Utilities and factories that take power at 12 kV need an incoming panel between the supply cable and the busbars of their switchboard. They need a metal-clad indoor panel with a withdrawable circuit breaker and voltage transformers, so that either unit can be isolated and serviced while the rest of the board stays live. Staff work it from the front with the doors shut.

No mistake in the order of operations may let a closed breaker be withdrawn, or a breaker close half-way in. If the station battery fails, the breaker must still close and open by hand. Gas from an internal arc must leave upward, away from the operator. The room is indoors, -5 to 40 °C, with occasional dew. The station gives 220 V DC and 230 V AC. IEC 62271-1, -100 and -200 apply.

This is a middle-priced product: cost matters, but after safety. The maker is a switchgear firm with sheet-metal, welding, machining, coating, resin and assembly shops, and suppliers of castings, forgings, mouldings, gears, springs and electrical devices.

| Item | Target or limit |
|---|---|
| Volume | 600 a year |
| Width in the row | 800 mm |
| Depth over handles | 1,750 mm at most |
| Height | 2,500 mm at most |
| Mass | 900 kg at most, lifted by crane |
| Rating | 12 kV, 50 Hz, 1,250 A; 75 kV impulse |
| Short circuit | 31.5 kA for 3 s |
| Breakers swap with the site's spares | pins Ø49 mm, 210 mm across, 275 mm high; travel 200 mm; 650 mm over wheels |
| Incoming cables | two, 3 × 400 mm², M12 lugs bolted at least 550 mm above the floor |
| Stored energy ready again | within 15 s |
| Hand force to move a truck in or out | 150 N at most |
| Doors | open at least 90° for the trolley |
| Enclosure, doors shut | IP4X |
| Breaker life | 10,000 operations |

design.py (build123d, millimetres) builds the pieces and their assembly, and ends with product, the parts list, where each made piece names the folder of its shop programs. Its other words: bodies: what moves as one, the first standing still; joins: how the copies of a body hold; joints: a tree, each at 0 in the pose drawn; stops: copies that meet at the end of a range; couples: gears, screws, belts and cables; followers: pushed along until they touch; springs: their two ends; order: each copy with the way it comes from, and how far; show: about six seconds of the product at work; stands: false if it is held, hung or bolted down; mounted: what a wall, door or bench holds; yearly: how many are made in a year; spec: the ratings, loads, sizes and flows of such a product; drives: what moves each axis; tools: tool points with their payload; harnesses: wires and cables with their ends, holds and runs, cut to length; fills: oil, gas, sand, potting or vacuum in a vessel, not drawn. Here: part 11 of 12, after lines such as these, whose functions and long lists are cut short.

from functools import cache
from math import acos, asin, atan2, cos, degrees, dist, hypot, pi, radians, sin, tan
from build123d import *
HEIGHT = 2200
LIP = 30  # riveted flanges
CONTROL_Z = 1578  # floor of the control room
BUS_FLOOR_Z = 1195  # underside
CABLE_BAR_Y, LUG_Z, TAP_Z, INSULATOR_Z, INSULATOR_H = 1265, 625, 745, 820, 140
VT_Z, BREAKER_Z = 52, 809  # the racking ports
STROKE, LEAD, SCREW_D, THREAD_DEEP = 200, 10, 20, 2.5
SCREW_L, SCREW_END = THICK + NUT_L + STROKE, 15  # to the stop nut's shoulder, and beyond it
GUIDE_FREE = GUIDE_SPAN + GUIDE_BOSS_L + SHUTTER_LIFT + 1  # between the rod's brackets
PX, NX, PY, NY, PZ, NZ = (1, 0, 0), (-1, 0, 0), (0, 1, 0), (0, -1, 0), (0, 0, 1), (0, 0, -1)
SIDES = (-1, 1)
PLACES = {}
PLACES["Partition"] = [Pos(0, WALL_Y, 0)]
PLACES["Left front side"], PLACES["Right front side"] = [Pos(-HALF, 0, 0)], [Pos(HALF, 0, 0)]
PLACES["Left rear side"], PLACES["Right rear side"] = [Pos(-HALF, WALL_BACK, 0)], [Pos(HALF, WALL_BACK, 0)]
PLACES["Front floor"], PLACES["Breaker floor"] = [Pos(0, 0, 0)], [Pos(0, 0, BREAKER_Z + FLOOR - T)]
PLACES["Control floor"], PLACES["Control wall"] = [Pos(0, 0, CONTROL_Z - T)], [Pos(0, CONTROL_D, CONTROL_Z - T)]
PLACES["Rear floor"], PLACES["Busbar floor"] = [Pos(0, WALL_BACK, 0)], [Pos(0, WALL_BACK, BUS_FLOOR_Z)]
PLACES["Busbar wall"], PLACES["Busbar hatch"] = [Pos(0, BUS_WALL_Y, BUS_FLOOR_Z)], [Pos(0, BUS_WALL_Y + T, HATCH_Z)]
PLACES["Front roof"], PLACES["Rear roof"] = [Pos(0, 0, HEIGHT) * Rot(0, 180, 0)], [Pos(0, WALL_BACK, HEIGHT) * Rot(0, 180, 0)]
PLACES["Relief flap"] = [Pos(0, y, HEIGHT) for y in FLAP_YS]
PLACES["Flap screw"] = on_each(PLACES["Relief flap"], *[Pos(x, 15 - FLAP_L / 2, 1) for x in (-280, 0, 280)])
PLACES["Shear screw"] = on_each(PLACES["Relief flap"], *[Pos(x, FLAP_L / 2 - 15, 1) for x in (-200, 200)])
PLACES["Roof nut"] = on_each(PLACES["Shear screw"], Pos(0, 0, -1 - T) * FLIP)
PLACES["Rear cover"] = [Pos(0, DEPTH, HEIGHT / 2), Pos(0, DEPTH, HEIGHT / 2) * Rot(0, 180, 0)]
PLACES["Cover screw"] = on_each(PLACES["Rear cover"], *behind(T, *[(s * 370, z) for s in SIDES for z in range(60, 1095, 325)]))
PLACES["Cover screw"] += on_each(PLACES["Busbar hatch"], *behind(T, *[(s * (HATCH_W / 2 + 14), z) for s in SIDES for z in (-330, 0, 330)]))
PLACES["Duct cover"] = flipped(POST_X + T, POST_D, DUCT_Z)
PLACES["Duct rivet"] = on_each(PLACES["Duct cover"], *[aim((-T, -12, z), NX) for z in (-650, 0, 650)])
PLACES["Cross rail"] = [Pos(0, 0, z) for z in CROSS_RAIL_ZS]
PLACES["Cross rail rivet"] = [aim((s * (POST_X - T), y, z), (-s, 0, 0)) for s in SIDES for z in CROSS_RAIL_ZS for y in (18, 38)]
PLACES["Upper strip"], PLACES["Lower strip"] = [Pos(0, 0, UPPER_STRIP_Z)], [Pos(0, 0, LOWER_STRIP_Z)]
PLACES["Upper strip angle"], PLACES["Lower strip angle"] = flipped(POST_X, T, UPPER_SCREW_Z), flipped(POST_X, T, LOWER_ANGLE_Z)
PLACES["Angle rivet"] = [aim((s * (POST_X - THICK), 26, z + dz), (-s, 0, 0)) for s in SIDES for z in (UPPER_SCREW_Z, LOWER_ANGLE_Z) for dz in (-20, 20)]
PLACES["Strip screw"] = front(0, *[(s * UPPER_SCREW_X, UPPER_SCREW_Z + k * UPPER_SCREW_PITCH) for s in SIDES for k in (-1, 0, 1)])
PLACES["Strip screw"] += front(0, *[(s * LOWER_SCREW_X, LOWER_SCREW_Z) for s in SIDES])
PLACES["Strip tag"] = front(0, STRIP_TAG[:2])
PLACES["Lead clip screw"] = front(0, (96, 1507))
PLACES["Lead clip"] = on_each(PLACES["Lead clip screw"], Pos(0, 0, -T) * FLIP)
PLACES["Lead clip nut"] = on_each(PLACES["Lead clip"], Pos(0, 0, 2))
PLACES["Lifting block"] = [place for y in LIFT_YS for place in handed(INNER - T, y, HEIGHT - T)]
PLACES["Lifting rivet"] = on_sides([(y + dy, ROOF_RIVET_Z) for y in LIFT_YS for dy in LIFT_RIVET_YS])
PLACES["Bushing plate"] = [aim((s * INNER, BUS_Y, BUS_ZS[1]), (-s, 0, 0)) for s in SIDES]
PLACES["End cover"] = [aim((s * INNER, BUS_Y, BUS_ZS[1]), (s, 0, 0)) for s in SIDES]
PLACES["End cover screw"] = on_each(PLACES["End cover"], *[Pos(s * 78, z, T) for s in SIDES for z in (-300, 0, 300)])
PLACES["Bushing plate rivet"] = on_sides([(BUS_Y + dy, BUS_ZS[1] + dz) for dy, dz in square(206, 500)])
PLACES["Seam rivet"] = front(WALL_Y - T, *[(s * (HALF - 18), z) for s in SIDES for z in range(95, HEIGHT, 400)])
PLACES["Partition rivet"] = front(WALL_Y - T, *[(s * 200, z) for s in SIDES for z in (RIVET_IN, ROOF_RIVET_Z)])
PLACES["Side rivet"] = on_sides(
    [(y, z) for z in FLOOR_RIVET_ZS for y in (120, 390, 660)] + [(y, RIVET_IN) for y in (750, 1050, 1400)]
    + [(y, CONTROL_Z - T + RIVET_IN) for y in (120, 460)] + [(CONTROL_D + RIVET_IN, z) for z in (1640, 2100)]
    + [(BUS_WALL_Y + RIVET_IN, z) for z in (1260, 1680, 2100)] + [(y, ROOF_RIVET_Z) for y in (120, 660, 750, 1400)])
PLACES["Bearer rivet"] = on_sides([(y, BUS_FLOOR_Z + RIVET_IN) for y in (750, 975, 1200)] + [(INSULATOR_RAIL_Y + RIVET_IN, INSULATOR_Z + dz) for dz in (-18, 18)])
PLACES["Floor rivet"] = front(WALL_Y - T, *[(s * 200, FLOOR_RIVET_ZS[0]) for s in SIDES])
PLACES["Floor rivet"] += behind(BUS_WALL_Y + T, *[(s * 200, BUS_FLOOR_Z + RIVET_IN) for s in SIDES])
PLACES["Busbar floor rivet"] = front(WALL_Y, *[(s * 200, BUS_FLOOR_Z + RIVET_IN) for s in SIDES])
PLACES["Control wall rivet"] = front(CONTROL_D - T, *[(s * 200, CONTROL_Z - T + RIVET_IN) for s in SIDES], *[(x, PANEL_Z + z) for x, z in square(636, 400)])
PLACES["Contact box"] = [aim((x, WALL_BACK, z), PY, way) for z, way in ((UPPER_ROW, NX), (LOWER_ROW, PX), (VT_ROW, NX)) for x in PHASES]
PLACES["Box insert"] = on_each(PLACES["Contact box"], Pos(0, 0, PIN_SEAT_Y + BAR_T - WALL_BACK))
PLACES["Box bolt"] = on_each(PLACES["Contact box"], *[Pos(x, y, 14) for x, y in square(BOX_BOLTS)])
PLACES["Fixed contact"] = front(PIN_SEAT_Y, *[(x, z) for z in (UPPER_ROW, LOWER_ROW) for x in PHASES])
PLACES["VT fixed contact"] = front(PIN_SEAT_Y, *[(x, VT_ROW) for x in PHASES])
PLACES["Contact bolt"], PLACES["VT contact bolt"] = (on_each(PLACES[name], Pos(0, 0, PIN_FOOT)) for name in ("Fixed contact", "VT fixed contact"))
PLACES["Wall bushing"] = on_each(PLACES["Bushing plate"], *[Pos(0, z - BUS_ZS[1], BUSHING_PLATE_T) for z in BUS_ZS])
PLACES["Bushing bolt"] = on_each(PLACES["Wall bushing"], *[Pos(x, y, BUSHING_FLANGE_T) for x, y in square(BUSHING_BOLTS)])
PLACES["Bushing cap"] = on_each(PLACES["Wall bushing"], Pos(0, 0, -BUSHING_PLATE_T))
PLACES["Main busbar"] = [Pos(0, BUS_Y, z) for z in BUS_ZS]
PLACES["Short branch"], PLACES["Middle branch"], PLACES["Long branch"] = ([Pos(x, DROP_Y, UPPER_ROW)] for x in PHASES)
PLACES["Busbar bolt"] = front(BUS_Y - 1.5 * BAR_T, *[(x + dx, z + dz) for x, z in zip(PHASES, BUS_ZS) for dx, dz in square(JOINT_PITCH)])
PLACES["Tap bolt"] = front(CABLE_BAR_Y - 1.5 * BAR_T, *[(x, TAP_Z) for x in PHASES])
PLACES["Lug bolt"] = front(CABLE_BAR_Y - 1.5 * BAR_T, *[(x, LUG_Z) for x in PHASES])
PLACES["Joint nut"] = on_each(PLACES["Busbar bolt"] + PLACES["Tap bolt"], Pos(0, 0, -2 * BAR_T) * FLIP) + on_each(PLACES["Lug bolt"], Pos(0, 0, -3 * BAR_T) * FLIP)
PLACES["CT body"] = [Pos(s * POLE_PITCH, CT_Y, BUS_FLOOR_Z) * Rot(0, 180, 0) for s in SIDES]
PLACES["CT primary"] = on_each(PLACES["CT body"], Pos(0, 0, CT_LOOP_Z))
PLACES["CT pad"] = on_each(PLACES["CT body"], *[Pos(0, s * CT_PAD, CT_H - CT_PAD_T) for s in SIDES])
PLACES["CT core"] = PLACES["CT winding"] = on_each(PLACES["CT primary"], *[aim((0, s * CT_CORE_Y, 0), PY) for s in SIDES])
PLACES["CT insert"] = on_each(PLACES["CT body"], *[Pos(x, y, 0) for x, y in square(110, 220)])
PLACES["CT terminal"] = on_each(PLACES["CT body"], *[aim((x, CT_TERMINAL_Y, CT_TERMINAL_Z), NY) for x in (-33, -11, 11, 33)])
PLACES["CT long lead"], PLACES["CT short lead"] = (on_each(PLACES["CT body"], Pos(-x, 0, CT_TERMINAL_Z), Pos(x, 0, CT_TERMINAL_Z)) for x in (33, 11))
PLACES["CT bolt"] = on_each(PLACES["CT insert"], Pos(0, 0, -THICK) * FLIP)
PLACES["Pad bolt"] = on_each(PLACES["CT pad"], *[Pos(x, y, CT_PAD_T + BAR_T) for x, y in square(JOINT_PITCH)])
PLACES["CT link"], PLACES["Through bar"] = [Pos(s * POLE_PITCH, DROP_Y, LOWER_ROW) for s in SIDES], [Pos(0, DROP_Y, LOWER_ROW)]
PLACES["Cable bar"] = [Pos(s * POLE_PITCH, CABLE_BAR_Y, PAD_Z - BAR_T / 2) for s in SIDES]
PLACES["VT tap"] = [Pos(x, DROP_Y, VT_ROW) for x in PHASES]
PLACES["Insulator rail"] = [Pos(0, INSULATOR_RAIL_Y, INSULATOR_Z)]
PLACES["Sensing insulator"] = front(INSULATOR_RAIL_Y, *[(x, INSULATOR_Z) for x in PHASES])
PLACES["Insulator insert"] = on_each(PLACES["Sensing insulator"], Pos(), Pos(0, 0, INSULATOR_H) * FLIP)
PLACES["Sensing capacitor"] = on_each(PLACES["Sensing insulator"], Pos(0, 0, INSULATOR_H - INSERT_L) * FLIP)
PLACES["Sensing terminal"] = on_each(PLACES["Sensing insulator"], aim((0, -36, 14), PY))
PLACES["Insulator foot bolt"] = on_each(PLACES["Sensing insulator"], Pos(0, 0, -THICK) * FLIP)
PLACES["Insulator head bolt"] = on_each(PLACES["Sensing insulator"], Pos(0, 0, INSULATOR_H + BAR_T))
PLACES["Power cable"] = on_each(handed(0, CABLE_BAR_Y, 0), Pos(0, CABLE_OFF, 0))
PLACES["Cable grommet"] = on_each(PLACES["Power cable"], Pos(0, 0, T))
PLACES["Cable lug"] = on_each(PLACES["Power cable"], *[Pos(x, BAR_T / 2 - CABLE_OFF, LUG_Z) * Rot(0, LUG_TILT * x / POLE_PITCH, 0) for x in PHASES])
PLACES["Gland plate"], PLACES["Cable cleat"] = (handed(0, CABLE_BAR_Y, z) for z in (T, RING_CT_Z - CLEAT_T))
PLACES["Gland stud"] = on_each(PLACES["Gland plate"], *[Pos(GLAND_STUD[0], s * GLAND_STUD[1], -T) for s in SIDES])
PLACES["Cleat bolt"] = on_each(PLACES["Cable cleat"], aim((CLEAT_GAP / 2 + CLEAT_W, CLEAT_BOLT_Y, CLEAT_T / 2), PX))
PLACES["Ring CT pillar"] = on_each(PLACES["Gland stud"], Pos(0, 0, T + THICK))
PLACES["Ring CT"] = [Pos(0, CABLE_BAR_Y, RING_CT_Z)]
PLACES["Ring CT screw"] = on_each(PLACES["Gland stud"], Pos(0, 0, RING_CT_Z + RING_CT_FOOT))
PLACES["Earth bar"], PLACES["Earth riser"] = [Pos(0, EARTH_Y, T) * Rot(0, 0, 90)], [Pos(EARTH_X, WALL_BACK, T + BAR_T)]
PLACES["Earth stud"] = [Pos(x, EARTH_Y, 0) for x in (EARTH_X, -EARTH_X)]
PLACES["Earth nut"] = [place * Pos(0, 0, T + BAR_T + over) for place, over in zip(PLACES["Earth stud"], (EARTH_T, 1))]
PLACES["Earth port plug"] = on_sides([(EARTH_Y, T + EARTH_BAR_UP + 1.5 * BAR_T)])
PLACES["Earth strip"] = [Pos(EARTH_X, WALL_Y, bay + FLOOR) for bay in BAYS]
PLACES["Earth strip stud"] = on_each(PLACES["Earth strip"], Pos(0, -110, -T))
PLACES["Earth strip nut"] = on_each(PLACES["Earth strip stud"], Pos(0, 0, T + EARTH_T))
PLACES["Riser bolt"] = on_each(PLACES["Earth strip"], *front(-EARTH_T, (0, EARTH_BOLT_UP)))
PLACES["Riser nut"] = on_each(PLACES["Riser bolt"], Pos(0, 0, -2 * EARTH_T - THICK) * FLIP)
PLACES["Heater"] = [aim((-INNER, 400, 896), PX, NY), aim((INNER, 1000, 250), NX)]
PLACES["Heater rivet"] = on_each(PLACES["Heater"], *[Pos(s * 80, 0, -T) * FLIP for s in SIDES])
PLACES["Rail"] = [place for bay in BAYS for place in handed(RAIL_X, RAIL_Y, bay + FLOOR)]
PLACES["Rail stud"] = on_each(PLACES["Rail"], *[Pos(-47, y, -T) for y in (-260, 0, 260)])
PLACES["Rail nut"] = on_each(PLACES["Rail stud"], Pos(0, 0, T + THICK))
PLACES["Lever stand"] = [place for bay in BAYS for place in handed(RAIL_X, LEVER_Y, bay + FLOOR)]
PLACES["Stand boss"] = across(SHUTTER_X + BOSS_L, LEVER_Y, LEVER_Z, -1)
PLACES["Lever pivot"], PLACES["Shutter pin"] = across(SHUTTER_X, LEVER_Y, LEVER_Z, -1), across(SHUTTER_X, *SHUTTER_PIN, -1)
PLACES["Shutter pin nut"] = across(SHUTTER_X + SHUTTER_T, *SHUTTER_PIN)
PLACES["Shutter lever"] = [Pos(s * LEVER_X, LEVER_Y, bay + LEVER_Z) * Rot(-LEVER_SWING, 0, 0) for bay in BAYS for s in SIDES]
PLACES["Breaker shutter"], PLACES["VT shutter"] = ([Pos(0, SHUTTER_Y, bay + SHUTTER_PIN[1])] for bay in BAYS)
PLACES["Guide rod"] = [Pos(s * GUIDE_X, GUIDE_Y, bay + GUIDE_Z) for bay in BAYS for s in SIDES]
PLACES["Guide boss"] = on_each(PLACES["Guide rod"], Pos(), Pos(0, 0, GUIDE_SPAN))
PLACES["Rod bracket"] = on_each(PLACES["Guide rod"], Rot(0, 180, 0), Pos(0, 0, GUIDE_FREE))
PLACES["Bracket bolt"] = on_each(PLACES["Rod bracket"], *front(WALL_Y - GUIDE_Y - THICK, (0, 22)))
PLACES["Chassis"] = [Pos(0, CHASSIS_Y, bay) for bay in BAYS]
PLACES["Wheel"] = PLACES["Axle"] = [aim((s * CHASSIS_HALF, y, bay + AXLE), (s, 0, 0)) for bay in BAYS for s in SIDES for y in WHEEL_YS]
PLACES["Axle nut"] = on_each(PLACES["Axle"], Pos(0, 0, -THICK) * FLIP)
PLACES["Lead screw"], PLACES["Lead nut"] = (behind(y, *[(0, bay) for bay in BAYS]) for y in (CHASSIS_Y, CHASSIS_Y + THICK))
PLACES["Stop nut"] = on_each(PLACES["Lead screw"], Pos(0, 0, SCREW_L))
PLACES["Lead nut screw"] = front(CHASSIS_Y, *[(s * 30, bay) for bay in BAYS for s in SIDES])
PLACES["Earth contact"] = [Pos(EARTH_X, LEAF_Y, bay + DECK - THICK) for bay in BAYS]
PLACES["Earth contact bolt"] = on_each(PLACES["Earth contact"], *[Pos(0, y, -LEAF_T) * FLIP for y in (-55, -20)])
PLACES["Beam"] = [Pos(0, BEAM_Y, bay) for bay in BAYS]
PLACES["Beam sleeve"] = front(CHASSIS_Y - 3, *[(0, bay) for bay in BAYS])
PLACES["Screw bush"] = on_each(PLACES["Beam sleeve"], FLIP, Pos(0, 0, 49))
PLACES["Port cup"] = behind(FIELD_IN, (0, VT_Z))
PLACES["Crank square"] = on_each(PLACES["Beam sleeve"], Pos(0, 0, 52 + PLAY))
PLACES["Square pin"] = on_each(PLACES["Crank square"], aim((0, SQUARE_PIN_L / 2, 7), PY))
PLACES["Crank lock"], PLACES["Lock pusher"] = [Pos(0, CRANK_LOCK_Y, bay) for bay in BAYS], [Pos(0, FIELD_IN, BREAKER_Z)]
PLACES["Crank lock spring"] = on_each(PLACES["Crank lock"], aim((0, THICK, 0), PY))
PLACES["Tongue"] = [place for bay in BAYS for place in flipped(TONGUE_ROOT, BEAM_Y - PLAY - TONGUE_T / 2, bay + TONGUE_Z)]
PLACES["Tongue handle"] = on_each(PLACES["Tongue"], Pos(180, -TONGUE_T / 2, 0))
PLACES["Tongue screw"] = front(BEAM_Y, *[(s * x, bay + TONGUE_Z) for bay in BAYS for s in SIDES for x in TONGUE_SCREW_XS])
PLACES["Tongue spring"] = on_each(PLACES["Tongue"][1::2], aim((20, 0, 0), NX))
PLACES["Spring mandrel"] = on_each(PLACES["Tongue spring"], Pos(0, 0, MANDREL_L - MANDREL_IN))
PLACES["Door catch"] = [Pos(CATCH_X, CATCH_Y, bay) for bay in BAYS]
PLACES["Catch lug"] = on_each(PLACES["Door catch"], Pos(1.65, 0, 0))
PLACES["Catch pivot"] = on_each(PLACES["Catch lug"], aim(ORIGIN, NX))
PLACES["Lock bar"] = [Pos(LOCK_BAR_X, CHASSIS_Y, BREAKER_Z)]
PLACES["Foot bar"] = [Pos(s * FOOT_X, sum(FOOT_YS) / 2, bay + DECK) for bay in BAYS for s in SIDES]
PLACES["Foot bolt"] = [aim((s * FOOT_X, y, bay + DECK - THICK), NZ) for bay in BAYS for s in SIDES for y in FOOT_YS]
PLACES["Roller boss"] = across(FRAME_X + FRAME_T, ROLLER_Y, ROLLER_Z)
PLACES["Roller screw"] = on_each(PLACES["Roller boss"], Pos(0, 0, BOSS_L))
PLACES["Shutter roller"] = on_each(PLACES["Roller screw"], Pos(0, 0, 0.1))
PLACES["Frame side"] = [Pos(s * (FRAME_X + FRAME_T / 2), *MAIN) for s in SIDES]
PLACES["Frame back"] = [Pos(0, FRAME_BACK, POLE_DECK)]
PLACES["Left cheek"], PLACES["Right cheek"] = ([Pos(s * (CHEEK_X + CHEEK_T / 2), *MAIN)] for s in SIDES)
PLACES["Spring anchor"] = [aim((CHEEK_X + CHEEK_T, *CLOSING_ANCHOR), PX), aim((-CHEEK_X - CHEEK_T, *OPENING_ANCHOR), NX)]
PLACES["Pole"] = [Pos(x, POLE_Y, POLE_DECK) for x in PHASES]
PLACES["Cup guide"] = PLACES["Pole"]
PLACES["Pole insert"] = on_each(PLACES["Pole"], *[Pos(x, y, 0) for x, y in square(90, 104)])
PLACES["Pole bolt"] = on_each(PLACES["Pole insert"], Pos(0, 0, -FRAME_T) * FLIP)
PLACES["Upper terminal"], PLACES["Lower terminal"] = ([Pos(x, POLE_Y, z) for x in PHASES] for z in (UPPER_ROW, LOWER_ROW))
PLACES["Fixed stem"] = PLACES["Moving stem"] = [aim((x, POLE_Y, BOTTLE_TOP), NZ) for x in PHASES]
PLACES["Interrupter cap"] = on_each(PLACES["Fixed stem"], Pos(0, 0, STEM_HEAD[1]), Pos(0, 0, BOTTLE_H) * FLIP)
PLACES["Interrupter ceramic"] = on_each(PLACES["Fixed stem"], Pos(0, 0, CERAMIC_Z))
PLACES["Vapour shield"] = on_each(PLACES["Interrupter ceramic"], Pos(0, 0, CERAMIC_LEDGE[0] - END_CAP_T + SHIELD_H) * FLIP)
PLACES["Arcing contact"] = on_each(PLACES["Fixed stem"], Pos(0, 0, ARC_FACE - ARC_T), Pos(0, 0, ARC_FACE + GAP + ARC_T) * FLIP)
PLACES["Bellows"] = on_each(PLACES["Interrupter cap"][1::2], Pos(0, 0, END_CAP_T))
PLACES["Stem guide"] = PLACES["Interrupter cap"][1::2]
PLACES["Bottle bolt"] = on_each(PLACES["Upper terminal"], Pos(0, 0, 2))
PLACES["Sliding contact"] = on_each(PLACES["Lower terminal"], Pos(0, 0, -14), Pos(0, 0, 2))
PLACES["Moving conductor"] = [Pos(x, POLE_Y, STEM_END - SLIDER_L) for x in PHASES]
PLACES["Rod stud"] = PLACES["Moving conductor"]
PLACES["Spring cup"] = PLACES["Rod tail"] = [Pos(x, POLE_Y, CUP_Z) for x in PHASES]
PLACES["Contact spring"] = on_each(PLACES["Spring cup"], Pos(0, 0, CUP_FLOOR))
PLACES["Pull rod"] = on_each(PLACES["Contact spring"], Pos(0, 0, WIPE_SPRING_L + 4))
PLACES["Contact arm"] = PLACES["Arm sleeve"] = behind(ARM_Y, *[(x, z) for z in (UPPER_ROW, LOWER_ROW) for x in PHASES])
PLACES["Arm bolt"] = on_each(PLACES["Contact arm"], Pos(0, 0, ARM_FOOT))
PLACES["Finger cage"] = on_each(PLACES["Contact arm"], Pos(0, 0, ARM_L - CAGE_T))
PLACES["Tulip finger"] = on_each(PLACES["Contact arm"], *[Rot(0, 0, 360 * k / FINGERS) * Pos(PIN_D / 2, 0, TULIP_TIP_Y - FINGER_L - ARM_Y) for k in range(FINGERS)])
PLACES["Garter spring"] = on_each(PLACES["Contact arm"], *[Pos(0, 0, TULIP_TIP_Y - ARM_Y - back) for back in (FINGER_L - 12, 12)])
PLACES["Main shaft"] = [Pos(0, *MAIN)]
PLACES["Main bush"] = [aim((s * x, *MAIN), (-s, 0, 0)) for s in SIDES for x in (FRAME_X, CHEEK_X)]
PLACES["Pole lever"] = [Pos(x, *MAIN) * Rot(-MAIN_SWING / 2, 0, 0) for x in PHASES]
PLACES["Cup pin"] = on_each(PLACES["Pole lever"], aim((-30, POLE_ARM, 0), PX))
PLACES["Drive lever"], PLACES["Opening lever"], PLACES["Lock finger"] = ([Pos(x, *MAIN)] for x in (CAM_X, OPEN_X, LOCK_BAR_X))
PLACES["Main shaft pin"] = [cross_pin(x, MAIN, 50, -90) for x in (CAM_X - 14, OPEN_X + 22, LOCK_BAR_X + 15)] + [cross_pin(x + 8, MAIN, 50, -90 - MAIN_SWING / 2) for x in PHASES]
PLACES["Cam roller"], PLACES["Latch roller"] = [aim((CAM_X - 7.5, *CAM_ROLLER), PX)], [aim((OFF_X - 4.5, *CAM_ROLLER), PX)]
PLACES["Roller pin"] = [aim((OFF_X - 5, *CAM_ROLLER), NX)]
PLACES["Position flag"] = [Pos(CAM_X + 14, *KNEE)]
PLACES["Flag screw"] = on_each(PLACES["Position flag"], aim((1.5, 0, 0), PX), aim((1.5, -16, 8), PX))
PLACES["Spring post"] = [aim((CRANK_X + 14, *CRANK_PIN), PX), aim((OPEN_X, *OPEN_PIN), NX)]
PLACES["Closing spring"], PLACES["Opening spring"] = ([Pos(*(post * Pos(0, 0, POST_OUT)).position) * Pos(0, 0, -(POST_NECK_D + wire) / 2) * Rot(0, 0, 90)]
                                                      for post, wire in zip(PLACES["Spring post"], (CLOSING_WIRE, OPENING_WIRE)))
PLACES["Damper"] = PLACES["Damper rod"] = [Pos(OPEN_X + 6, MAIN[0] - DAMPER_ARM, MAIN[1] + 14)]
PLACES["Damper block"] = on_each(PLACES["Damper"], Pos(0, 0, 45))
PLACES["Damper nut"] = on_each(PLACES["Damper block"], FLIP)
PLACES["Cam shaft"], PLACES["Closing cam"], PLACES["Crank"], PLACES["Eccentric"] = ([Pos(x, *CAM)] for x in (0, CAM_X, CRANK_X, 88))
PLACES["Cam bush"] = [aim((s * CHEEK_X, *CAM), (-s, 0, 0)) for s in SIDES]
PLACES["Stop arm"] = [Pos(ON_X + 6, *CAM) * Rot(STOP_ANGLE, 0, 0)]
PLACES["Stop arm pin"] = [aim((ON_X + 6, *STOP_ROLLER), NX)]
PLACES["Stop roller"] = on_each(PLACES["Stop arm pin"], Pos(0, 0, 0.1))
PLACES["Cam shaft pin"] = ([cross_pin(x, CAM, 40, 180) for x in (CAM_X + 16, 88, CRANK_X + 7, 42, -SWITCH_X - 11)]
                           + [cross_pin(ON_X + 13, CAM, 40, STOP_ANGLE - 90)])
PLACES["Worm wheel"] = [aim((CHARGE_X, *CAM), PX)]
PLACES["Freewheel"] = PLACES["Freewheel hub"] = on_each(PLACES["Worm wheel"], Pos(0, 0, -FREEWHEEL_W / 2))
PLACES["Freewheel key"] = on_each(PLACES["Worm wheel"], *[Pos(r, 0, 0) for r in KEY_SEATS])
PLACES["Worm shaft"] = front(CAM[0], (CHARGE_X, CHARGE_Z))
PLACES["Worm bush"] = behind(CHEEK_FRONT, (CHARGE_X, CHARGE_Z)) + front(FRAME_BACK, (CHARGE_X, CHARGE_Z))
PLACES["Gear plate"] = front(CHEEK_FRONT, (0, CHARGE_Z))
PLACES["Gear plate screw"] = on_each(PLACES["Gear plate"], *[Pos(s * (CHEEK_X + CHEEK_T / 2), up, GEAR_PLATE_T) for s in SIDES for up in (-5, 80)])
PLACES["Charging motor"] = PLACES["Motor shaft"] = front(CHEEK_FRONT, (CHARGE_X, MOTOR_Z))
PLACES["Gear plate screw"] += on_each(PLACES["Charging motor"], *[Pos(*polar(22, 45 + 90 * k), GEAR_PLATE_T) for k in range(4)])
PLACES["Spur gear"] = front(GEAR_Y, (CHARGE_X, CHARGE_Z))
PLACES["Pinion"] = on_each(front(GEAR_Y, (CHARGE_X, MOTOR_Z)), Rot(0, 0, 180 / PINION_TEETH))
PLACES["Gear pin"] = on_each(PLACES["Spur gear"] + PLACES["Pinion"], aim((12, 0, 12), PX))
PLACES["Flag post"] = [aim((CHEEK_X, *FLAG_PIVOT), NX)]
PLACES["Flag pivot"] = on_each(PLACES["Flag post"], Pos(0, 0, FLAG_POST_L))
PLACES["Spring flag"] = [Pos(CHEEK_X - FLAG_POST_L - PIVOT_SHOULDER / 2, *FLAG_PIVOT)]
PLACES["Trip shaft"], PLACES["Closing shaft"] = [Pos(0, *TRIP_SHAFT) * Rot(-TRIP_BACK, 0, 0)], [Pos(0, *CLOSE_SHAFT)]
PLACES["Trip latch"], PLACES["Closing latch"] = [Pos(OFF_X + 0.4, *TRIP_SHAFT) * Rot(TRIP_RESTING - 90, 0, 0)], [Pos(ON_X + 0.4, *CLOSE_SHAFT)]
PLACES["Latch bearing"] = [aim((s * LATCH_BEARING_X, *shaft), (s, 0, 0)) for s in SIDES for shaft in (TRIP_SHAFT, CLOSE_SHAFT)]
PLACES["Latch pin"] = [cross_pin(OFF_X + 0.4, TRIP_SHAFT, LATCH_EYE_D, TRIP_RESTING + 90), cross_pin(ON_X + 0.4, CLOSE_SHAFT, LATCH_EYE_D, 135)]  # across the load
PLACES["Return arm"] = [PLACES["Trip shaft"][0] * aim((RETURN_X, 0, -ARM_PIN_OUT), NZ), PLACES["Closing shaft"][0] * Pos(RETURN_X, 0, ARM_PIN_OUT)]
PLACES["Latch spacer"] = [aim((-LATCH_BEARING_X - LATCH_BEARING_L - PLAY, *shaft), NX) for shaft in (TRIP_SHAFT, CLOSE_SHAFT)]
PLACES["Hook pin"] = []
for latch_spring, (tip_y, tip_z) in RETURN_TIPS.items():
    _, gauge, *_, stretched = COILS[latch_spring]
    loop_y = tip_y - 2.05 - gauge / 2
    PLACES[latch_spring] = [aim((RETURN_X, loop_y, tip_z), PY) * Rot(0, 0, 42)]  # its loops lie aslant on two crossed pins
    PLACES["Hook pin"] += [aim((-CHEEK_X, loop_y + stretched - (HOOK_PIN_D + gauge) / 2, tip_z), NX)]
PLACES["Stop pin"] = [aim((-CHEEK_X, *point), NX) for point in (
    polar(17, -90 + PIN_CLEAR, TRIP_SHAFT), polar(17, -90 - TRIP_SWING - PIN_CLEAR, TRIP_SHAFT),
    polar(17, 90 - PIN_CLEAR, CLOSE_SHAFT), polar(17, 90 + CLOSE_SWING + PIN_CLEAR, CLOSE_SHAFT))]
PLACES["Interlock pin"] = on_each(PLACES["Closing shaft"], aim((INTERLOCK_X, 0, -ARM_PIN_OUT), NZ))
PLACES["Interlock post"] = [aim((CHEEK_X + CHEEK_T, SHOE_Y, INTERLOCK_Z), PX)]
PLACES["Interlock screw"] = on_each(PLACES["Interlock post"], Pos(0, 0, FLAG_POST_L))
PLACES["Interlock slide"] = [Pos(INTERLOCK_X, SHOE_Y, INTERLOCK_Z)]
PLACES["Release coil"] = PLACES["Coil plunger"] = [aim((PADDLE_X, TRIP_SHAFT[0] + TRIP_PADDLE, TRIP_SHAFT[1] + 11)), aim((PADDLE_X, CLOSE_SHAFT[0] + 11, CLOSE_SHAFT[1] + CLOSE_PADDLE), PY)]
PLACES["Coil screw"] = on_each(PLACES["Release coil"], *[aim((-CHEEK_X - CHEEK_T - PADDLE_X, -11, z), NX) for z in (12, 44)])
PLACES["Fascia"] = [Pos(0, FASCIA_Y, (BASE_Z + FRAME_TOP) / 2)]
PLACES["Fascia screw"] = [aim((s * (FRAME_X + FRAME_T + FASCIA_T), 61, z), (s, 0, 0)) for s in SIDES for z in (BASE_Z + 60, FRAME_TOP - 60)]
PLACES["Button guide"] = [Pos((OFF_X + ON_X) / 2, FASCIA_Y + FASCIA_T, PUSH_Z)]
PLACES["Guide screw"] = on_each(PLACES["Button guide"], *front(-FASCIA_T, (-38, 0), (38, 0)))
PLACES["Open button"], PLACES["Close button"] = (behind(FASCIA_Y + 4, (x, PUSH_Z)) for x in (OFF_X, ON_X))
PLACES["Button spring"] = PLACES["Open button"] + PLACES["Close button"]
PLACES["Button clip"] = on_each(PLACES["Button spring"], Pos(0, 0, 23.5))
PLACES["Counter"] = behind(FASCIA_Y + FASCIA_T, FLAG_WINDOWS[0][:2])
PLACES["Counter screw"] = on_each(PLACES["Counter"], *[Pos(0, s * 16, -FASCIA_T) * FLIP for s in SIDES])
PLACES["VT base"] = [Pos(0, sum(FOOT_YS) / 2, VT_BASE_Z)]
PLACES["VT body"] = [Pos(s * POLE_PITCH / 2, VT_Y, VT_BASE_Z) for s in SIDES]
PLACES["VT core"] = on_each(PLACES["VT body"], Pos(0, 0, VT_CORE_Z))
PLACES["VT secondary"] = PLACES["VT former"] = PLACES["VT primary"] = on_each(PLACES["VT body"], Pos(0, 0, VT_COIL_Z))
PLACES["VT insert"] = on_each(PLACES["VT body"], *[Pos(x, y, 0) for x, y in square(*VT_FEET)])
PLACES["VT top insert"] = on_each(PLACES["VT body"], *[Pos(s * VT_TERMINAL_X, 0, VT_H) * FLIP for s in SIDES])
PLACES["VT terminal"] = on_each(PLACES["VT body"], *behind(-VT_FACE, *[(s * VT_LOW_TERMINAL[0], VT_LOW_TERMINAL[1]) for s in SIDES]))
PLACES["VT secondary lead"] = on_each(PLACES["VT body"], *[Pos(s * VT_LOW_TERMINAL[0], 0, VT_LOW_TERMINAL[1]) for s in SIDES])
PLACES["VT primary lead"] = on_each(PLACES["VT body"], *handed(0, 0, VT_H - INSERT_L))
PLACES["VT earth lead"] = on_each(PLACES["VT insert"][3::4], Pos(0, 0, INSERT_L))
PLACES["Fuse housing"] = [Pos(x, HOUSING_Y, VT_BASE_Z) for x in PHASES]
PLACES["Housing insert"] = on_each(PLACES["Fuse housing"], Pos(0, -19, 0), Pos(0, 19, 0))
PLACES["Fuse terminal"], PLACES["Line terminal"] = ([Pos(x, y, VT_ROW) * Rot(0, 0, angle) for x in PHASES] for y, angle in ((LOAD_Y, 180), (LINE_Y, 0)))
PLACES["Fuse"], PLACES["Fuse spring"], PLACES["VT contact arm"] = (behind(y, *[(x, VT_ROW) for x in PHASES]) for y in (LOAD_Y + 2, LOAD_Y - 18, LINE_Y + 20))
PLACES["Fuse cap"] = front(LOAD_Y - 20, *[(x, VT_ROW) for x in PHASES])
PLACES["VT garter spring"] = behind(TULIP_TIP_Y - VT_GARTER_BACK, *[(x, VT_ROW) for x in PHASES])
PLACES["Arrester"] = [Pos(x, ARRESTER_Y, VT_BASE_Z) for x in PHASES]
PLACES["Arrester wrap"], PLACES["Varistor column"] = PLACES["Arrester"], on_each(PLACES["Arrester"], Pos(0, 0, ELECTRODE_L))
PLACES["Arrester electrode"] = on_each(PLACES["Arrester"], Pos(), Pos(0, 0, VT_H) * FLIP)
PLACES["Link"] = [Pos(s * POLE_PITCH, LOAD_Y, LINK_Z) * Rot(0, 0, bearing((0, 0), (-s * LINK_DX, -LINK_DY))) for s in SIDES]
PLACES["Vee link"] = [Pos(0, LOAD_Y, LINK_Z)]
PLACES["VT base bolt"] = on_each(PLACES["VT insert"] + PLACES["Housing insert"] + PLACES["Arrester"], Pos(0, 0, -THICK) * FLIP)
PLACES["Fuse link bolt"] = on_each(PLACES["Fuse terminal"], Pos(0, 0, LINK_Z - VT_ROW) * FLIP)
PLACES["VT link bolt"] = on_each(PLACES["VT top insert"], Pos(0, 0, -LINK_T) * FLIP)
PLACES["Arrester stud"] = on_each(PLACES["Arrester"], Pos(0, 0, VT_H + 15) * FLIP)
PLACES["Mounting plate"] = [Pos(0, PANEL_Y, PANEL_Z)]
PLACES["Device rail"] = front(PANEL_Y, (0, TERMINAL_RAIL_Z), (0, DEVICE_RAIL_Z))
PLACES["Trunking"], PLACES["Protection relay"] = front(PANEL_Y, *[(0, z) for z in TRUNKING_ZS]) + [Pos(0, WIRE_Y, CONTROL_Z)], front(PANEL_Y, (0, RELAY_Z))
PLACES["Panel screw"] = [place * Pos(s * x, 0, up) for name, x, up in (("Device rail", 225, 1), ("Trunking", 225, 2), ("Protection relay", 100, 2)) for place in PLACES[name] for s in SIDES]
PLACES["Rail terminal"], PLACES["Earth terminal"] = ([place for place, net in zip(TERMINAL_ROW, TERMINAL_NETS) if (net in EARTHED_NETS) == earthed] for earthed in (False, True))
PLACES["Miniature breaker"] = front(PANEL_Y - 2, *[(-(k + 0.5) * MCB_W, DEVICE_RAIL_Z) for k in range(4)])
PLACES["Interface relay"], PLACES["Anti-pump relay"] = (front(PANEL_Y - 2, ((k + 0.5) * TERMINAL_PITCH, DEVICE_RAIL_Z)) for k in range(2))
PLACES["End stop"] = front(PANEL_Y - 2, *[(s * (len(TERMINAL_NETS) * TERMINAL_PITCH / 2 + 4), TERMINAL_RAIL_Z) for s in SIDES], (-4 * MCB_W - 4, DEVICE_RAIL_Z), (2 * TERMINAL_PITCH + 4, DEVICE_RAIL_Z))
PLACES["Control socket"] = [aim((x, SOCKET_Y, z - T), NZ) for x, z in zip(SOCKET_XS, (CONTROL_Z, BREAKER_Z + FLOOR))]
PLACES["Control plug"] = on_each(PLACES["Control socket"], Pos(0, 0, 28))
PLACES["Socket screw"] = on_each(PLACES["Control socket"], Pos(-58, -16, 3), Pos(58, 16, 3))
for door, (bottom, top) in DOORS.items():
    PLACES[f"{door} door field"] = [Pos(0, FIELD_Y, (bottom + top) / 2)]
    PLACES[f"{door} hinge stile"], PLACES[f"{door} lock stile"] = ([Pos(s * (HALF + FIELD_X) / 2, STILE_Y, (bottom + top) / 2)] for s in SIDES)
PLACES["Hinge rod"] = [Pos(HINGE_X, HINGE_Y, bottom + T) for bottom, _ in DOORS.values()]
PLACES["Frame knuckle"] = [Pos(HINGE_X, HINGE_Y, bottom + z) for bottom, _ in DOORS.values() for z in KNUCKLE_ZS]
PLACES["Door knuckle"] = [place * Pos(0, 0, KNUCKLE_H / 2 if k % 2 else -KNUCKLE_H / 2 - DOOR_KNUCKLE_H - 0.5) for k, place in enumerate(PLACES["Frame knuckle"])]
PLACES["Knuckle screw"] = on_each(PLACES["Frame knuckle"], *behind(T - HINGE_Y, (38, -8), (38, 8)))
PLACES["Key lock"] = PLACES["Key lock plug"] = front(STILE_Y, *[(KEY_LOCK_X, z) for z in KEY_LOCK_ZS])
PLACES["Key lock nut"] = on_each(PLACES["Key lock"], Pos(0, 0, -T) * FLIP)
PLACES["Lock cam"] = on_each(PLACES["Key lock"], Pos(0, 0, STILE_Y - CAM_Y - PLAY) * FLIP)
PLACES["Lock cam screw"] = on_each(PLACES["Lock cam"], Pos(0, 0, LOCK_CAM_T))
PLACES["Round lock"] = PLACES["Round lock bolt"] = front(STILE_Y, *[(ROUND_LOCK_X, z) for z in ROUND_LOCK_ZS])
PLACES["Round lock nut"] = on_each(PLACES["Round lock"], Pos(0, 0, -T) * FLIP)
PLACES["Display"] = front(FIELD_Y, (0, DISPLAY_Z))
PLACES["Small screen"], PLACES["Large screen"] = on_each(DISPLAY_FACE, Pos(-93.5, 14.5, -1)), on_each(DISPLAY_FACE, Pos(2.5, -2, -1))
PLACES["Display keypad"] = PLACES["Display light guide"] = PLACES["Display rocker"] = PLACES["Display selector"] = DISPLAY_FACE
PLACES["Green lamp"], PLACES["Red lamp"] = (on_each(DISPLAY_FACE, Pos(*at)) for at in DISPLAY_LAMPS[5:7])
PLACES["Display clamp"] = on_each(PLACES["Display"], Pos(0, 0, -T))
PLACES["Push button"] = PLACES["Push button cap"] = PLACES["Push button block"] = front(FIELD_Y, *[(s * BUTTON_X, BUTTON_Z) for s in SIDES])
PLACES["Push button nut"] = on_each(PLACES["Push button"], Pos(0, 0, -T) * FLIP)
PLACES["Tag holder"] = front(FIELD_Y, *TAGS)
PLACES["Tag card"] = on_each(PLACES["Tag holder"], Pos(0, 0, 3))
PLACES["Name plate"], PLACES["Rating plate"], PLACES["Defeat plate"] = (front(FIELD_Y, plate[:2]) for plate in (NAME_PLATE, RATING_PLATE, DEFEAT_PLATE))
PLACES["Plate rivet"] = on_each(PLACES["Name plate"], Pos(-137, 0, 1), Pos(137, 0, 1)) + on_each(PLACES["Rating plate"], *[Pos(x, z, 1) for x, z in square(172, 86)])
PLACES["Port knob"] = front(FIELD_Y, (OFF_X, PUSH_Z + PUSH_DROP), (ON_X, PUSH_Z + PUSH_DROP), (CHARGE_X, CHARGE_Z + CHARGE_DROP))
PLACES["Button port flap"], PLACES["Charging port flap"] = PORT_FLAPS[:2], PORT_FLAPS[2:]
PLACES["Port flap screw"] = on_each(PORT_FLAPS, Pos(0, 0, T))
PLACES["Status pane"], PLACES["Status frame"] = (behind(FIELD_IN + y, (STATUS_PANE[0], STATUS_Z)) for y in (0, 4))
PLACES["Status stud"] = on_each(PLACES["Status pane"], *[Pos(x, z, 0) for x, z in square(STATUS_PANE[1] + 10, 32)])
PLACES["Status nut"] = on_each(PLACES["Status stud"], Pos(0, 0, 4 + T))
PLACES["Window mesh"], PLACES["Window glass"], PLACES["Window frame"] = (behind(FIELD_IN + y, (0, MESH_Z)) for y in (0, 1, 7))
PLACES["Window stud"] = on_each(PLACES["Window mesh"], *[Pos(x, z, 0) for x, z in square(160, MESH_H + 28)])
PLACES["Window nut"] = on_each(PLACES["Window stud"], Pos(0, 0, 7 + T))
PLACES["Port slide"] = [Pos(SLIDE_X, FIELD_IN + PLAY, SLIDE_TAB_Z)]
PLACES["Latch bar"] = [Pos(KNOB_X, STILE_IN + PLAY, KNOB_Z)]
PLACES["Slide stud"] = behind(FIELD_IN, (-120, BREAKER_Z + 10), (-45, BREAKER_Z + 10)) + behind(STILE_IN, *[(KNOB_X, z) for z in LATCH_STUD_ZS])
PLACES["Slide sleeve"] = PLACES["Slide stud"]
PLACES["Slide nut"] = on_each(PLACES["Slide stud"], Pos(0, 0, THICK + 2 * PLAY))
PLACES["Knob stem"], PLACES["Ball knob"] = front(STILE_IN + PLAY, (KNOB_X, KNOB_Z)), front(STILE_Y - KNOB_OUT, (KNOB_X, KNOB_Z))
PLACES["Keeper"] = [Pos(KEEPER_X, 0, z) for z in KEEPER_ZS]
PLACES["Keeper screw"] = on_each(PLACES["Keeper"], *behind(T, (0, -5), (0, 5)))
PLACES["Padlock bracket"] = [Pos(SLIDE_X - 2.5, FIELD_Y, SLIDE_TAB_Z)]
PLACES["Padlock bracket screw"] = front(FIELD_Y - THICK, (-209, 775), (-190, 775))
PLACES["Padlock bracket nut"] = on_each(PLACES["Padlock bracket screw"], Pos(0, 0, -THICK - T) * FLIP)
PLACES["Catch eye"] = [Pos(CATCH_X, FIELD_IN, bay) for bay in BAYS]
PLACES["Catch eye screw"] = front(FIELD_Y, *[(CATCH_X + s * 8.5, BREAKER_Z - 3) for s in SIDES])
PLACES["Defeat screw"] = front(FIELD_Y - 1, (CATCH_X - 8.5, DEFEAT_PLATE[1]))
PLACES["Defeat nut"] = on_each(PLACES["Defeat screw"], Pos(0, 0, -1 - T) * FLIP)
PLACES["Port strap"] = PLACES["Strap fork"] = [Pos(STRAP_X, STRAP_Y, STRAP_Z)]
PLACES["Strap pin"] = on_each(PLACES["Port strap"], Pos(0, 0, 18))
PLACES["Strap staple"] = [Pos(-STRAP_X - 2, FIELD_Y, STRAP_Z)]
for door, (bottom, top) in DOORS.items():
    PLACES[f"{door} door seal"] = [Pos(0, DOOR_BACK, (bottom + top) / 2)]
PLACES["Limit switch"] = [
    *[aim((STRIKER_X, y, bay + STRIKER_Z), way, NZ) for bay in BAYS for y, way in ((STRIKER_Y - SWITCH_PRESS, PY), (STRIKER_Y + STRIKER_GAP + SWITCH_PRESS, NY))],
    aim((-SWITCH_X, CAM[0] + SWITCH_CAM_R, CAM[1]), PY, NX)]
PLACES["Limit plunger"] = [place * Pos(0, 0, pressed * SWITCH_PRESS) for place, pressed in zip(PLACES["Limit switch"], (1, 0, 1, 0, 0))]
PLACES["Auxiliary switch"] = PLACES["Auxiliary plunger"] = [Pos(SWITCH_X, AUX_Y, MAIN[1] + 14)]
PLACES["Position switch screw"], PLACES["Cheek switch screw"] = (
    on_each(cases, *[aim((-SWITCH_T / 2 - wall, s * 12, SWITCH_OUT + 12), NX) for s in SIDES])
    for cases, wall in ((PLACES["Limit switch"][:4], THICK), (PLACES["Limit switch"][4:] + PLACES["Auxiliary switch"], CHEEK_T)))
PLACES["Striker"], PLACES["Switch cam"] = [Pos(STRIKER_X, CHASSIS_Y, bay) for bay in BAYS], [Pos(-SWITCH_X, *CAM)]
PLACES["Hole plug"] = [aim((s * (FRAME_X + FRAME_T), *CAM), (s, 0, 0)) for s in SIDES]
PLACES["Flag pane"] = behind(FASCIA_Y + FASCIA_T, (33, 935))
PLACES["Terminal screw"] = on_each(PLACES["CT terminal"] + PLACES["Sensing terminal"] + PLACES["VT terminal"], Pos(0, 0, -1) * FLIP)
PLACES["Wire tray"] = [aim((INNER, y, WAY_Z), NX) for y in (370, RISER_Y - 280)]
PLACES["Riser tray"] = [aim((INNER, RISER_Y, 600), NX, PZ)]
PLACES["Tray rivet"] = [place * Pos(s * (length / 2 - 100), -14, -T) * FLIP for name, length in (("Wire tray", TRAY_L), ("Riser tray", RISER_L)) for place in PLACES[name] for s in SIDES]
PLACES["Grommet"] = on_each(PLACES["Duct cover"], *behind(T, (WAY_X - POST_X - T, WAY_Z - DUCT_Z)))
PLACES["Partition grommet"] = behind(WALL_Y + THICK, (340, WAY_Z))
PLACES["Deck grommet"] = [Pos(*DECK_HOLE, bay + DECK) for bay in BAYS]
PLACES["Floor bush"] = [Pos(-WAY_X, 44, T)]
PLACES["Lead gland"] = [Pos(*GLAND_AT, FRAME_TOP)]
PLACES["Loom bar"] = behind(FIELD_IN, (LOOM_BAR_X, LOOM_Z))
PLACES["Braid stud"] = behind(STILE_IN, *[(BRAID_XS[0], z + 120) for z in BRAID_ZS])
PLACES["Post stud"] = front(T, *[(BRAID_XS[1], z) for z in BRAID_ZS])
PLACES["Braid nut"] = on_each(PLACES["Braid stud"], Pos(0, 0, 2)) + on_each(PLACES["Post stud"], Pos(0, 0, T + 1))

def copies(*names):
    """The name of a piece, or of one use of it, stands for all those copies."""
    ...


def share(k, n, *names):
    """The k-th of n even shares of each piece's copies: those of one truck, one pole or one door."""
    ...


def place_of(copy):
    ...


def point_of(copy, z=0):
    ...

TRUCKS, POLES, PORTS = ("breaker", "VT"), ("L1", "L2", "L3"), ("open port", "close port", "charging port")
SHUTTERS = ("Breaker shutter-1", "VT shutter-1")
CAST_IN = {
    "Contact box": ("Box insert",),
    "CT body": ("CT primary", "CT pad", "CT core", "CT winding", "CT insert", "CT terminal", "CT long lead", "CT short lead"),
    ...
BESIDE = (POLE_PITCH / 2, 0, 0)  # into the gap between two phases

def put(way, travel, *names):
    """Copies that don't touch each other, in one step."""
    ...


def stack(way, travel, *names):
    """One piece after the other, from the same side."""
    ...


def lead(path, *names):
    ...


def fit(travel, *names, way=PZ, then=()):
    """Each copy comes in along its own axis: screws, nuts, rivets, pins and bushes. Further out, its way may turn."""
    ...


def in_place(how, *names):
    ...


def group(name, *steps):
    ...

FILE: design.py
def casting(name, k, *first, brazed=()):
    """What is cast in is laid into the mould, after these first steps; then the resin is poured round it."""
    laid = [copy for steps in first for step in steps for copy in step["put"]] + list(brazed)
    own = [share(k, len(PLACES[name]), piece) for piece in CAST_IN[name]]
    return group(f"{name} {k + 1}", *first, *[put(PX, 320, *same) for same in own if same[0] not in laid], in_place("poured", f"{name}-{k + 1}"))


def castings(name):
    return [f"@{name} {k + 1}" for k in range(len(PLACES[name]))]


def between(low, high, *names):
    return [copy for copy in copies(*names) if low < place_of(copy).position.Z < high]


def rail_steps(k):
    sides = (2 * k + 1, NX), (2 * k + 2, PX)
    steps = sum([group(f"rail {n}", put(PZ, 50, f"Rail-{n}"), put(outside, 30, f"Lever stand-{n}"), fit(30, f"Stand boss-{n}")) for n, outside in sides], [])
    return steps + put(PZ, 30, *[f"@rail {n}" for n, _ in sides], f"Earth strip-{k + 1}") + fit(40, *share(k, 2, "Rail nut", "Earth strip nut", "Riser bolt", "Riser nut"))


def shutter_steps(k):
    own, out = lambda *names: share(k, 2, *names), (0, -700, 0)
    steps = group(f"shutter {k + 1}", put(PZ, 50, SHUTTERS[k]), put(NY, 60, *own("Guide boss")), put(PZ, GUIDE_FREE + 20, *own("Guide rod")), fit(30, *own("Rod bracket")))
    steps += lead(((0, -60, 0), (0, 0, 115), (0, -480, 0), (0, 0, -115), (0, -210, 0)), f"@shutter {k + 1}")  # over the lever stands
    steps += fit(90, *own("Bracket bolt")[:2], then=[(100, 0, 0), out]) + fit(90, *own("Bracket bolt")[2:], then=[(-100, 0, 0), out])
    steps += put(PZ, 50, *own("Shutter lever")) + fit(30, *own("Lever pivot", "Shutter pin"))
    return sum([fit(11, nut, then=[(0, -40, 0), (0, 0, 160), (-100 * s, 0, 0), out]) for s, nut in zip(SIDES, own("Shutter pin nut"))], steps)


def shell_steps():
    return sum([
        put(PZ, 50, "Front floor"), put(PY, 50, "Partition"), put(PY, 50, "Rear floor"),
        fit(30, *share(1, 2, "Rail stud", "Earth strip stud"), "Earth stud", "Gland stud", way=NZ),
        put(NX, 100, "Left rear side"), put(PX, 100, "Right rear side"), put(PZ, HEIGHT, "Left front side", "Right front side"),
        fit(30, "Seam rivet", *between(0, LIP, "Side rivet", "Partition rivet")), put(NY, 80, "Frame knuckle", "Keeper"), fit(100, "Knuckle screw", "Keeper screw"),
        put(PZ, 40, "Earth bar"), put(PZ, 60, "Earth riser"), fit(40, "Earth nut", "Earth port plug"), rail_steps(1),
        group("breaker floor", put(PZ, 50, "Breaker floor"), fit(30, *share(0, 2, "Rail stud", "Earth strip stud"), way=NZ)),
        put(PZ, 1500, "@breaker floor"), fit(30, *share(0, 2, "Floor rivet"), *between(LIP, BREAKER_Z, "Side rivet")), rail_steps(0), fit(80, "Heater", "Heater rivet"),
        lead(((-70, 0, 0), (0, -700, 0)), "Wire tray-1"), lead(((-70, 0, 0), (0, 700, 0)), "Wire tray-2"),
        fit(40, "Riser tray", "Tray rivet", "Partition grommet", "Floor bush"), fit(20, "Post stud", way=NZ, then=[(-10, 70, 0), (100, 0, 0)]), fit(30, *share(1, 2, "Braid nut")),
        put(PZ, 1050, "Busbar floor"), fit(30, "Busbar floor rivet", *between(BUS_FLOOR_Z, HEIGHT, "Bearer rivet")),
        stack(PZ, 700, "Control floor", "Control wall"),
        put(NY, 80, "Cross rail", "Upper strip angle", "Lower strip angle"), fit(60, "Angle rivet"), fit(60, "Cross rail rivet", then=[(0, 60, 0), (0, 0, -60)]),
    ], [])


def primary_steps():
    steps = []
    for k in range(9):
        steps += casting("Contact box", k)
    for k in range(2):
        own = lambda *names: share(k, 2, *names)
        steps += group(f"CT bar {k + 1}", put(PZ, 50, *own("CT primary")), put(PX, 320, *own("CT pad")))
        # The cores and their windings are wound on a bench, and slid over the bar before its pads are brazed on
        steps += casting("CT body", k, put(PZ, 50, f"@CT bar {k + 1}"), in_place("wound", *own("CT core")), in_place("wound", *own("CT winding")),
                         put(PZ, 100, *own("CT long lead", "CT short lead")), put(PY, 30, *own("CT terminal")), put(PZ, 40, *own("CT insert")),
                         brazed=own("CT primary", "CT pad"))
        steps += group(f"bushings {k + 1}", put(PZ, 50, *own("Bushing plate")), fit(40, *own("Wall bushing", "Bushing bolt")))
    for k in range(3):
        steps += casting("Sensing insulator", k)
    return steps + sum([
        put(PY, 100, *castings("Contact box")), fit(30, "Box bolt"), put(PX, 80, "@bushings 1"), put(NX, 80, "@bushings 2"), fit(30, "Bushing plate rivet"),
        put(PZ, 130, "Short branch", "Middle branch", "Long branch"), put(PX, 750, "Main busbar"), fit(60, "Busbar bolt"),
        fit(35, *between(BUS_FLOOR_Z, HEIGHT, "Joint nut")), fit(40, "Bushing cap", way=NZ), fit(30, "End cover", "End cover screw"),
        put(PZ, 130, "VT tap"), put(NZ, 50, *castings("CT body")), fit(40, "CT bolt"), put(NZ, 160, "CT link", "Through bar", "Cable bar"), fit(32, "Pad bolt", then=[(85, 0, 0)]),
        fit(250, "Fixed contact", "VT fixed contact", "Contact bolt", "VT contact bolt"),
        fit(50, "Tap bolt", then=[BESIDE]), fit(25, *between(LUG_Z + 1, BUS_FLOOR_Z, "Joint nut")),
        group("insulators", put(PZ, 50, "Insulator rail"), put(NY, 30, *castings("Sensing insulator")), fit(40, "Insulator foot bolt")), put(PZ, 1450, "@insulators"),
        fit(30, *between(0, BUS_FLOOR_Z, "Bearer rivet")), fit(40, "Insulator head bolt", then=[BESIDE, (0, 0, 80)]),
        fit(20, *copies("Terminal screw")[:11]),
    ], [])


def closing_steps():
    return sum([
        shutter_steps(0), shutter_steps(1), put(PZ, HEIGHT, "Duct cover"), fit(30, "Duct rivet"),
        *[fit(20, f"Grommet-{k}", then=[(inward, 0, 0)]) for k, inward in ((1, 100), (2, -100))],
        group("mounting plate", put(PZ, 50, "Mounting plate"), fit(40, "Device rail", *between(CONTROL_Z + LIP, HEIGHT, "Trunking"), "Protection relay"), fit(140, *between(CONTROL_Z + LIP, HEIGHT, "Panel screw")),
              stack(NY, 140, *copies("Rail terminal", "Earth terminal", "Miniature breaker", "Interface relay", "Anti-pump relay", "End stop"))),
        fit(30, *between(0, CONTROL_Z + LIP, "Control wall rivet")), fit(70, *between(0, CONTROL_Z + LIP, "Trunking", "Panel screw")),
        lead(((0, -100, 0), (0, 0, -9), (0, -450, 0)), "@mounting plate"), fit(30, *between(CONTROL_Z + LIP, HEIGHT, "Control wall rivet")),
        fit(160, "Control socket", "Socket screw"),
        put(PZ, 1050, "Busbar wall"), fit(30, *share(1, 2, "Floor rivet")), put(PY, 50, "Busbar hatch"), fit(30, *copies("Cover screw")[-6:]),
        *[group(roof, put(PZ, 50, roof), fit(50, *nuts), put(NZ, 50, *share(k, 2, "Lifting block"))) + put(PZ, 60, f"@{roof}")
          for k, (roof, nuts) in enumerate((("Front roof", copies("Roof nut")[:2]), ("Rear roof", copies("Roof nut")[2:])))],
        fit(30, *between(BREAKER_Z, HEIGHT, "Side rivet"), "Lifting rivet"), fit(90, *between(LIP, HEIGHT, "Partition rivet")),
        put(PZ, 30, "Relief flap"), fit(30, "Flap screw", "Shear screw"),
        group("upper strip", put(PZ, 50, "Upper strip"), fit(30, "Strip tag", "Lead clip", "Lead clip screw", "Lead clip nut")),
        put(NY, 50, "@upper strip", "Lower strip"), fit(30, "Strip screw"),
    ], [])


def chassis_steps(k):
    own = lambda *names: share(k, 2, *names)
    beam = group(f"beam {k + 1}", put(PZ, 50, *own("Beam")), put(NY, 70, *own("Beam sleeve", "Catch lug")), put(PY, 30, *own("Striker"), *[] if k else ["Lock bar"]),
                 fit(30, *own("Screw bush")))
    return beam + group(
        f"chassis {k + 1}", put(PZ, 50, *own("Chassis")), fit(40, *own("Wheel", "Axle", "Axle nut")), put(NZ, 80, *own("Lead nut", "Earth contact")),
        fit(30, *own("Lead nut screw", "Earth contact bolt")),
        [{"put": own("Lead screw"), "from": list(NY), "travel": SCREW_L + LEAD, "lead": -LEAD, "at": point_of(f"Lead screw-{k + 1}")}],
        fit(30, *own("Stop nut")), put(NY, 360, f"@beam {k + 1}"),
        *[lead(((-30, 0, 0), (0, 0, -80)), f"Limit switch-{n}", f"Limit plunger-{n}") for n in (2 * k + 1, 2 * k + 2)], fit(30, *own("Position switch screw", "Deck grommet")))


def interrupter_steps(k):
    """The fixed end is brazed first; then the stack is sealed in the vacuum furnace."""
    own = lambda name: share(k, 3, name)
    (fixed_cap, moving_cap), (fixed_contact, moving_contact) = own("Interrupter cap"), own("Arcing contact")
    return group(f"fixed end {k + 1}", put(PZ, 50, *own("Fixed stem")), stack(NZ, 80, fixed_cap, fixed_contact)) + group(
        f"interrupter {k + 1}", stack(PZ, 200, moving_cap, *own("Bellows"), *own("Moving stem"), *own("Interrupter ceramic"), *own("Vapour shield"), moving_contact,
                                      f"@fixed end {k + 1}"))


def pole_steps(k):
    own = lambda *names: share(k, 3, *names)
    return sum([
        interrupter_steps(k), casting("Pull rod", k),
        casting("Pole", k, put(PZ, 50, f"@interrupter {k + 1}"), put(NZ, 80, *own("Stem guide")), stack(PZ, 60, *own("Upper terminal", "Bottle bolt")),
                brazed=own("Fixed stem", "Interrupter cap", "Interrupter ceramic")),
        group(f"pole {POLES[k]}", put(PZ, 50, castings("Pole")[k]), put(NZ, 200, *own("Sliding contact")), put(NZ, 220, *own("Moving conductor")),
              put(NZ, 240, castings("Pull rod")[k]), stack(NZ, 90, *own("Contact spring", "Spring cup"))),
    ], [])


def arm_steps(k):
    own = lambda *names: share(k, 6, *names)
    return group(f"arm {k + 1}", put(PZ, 50, *own("Contact arm")), fit(30, *own("Finger cage")), fit(25, *own("Tulip finger"), way=PX),
                 in_place("wound", *own("Garter spring")),  # closed rings that are stretched over the fingers
                 put(NY, 200, *own("Arm sleeve")))
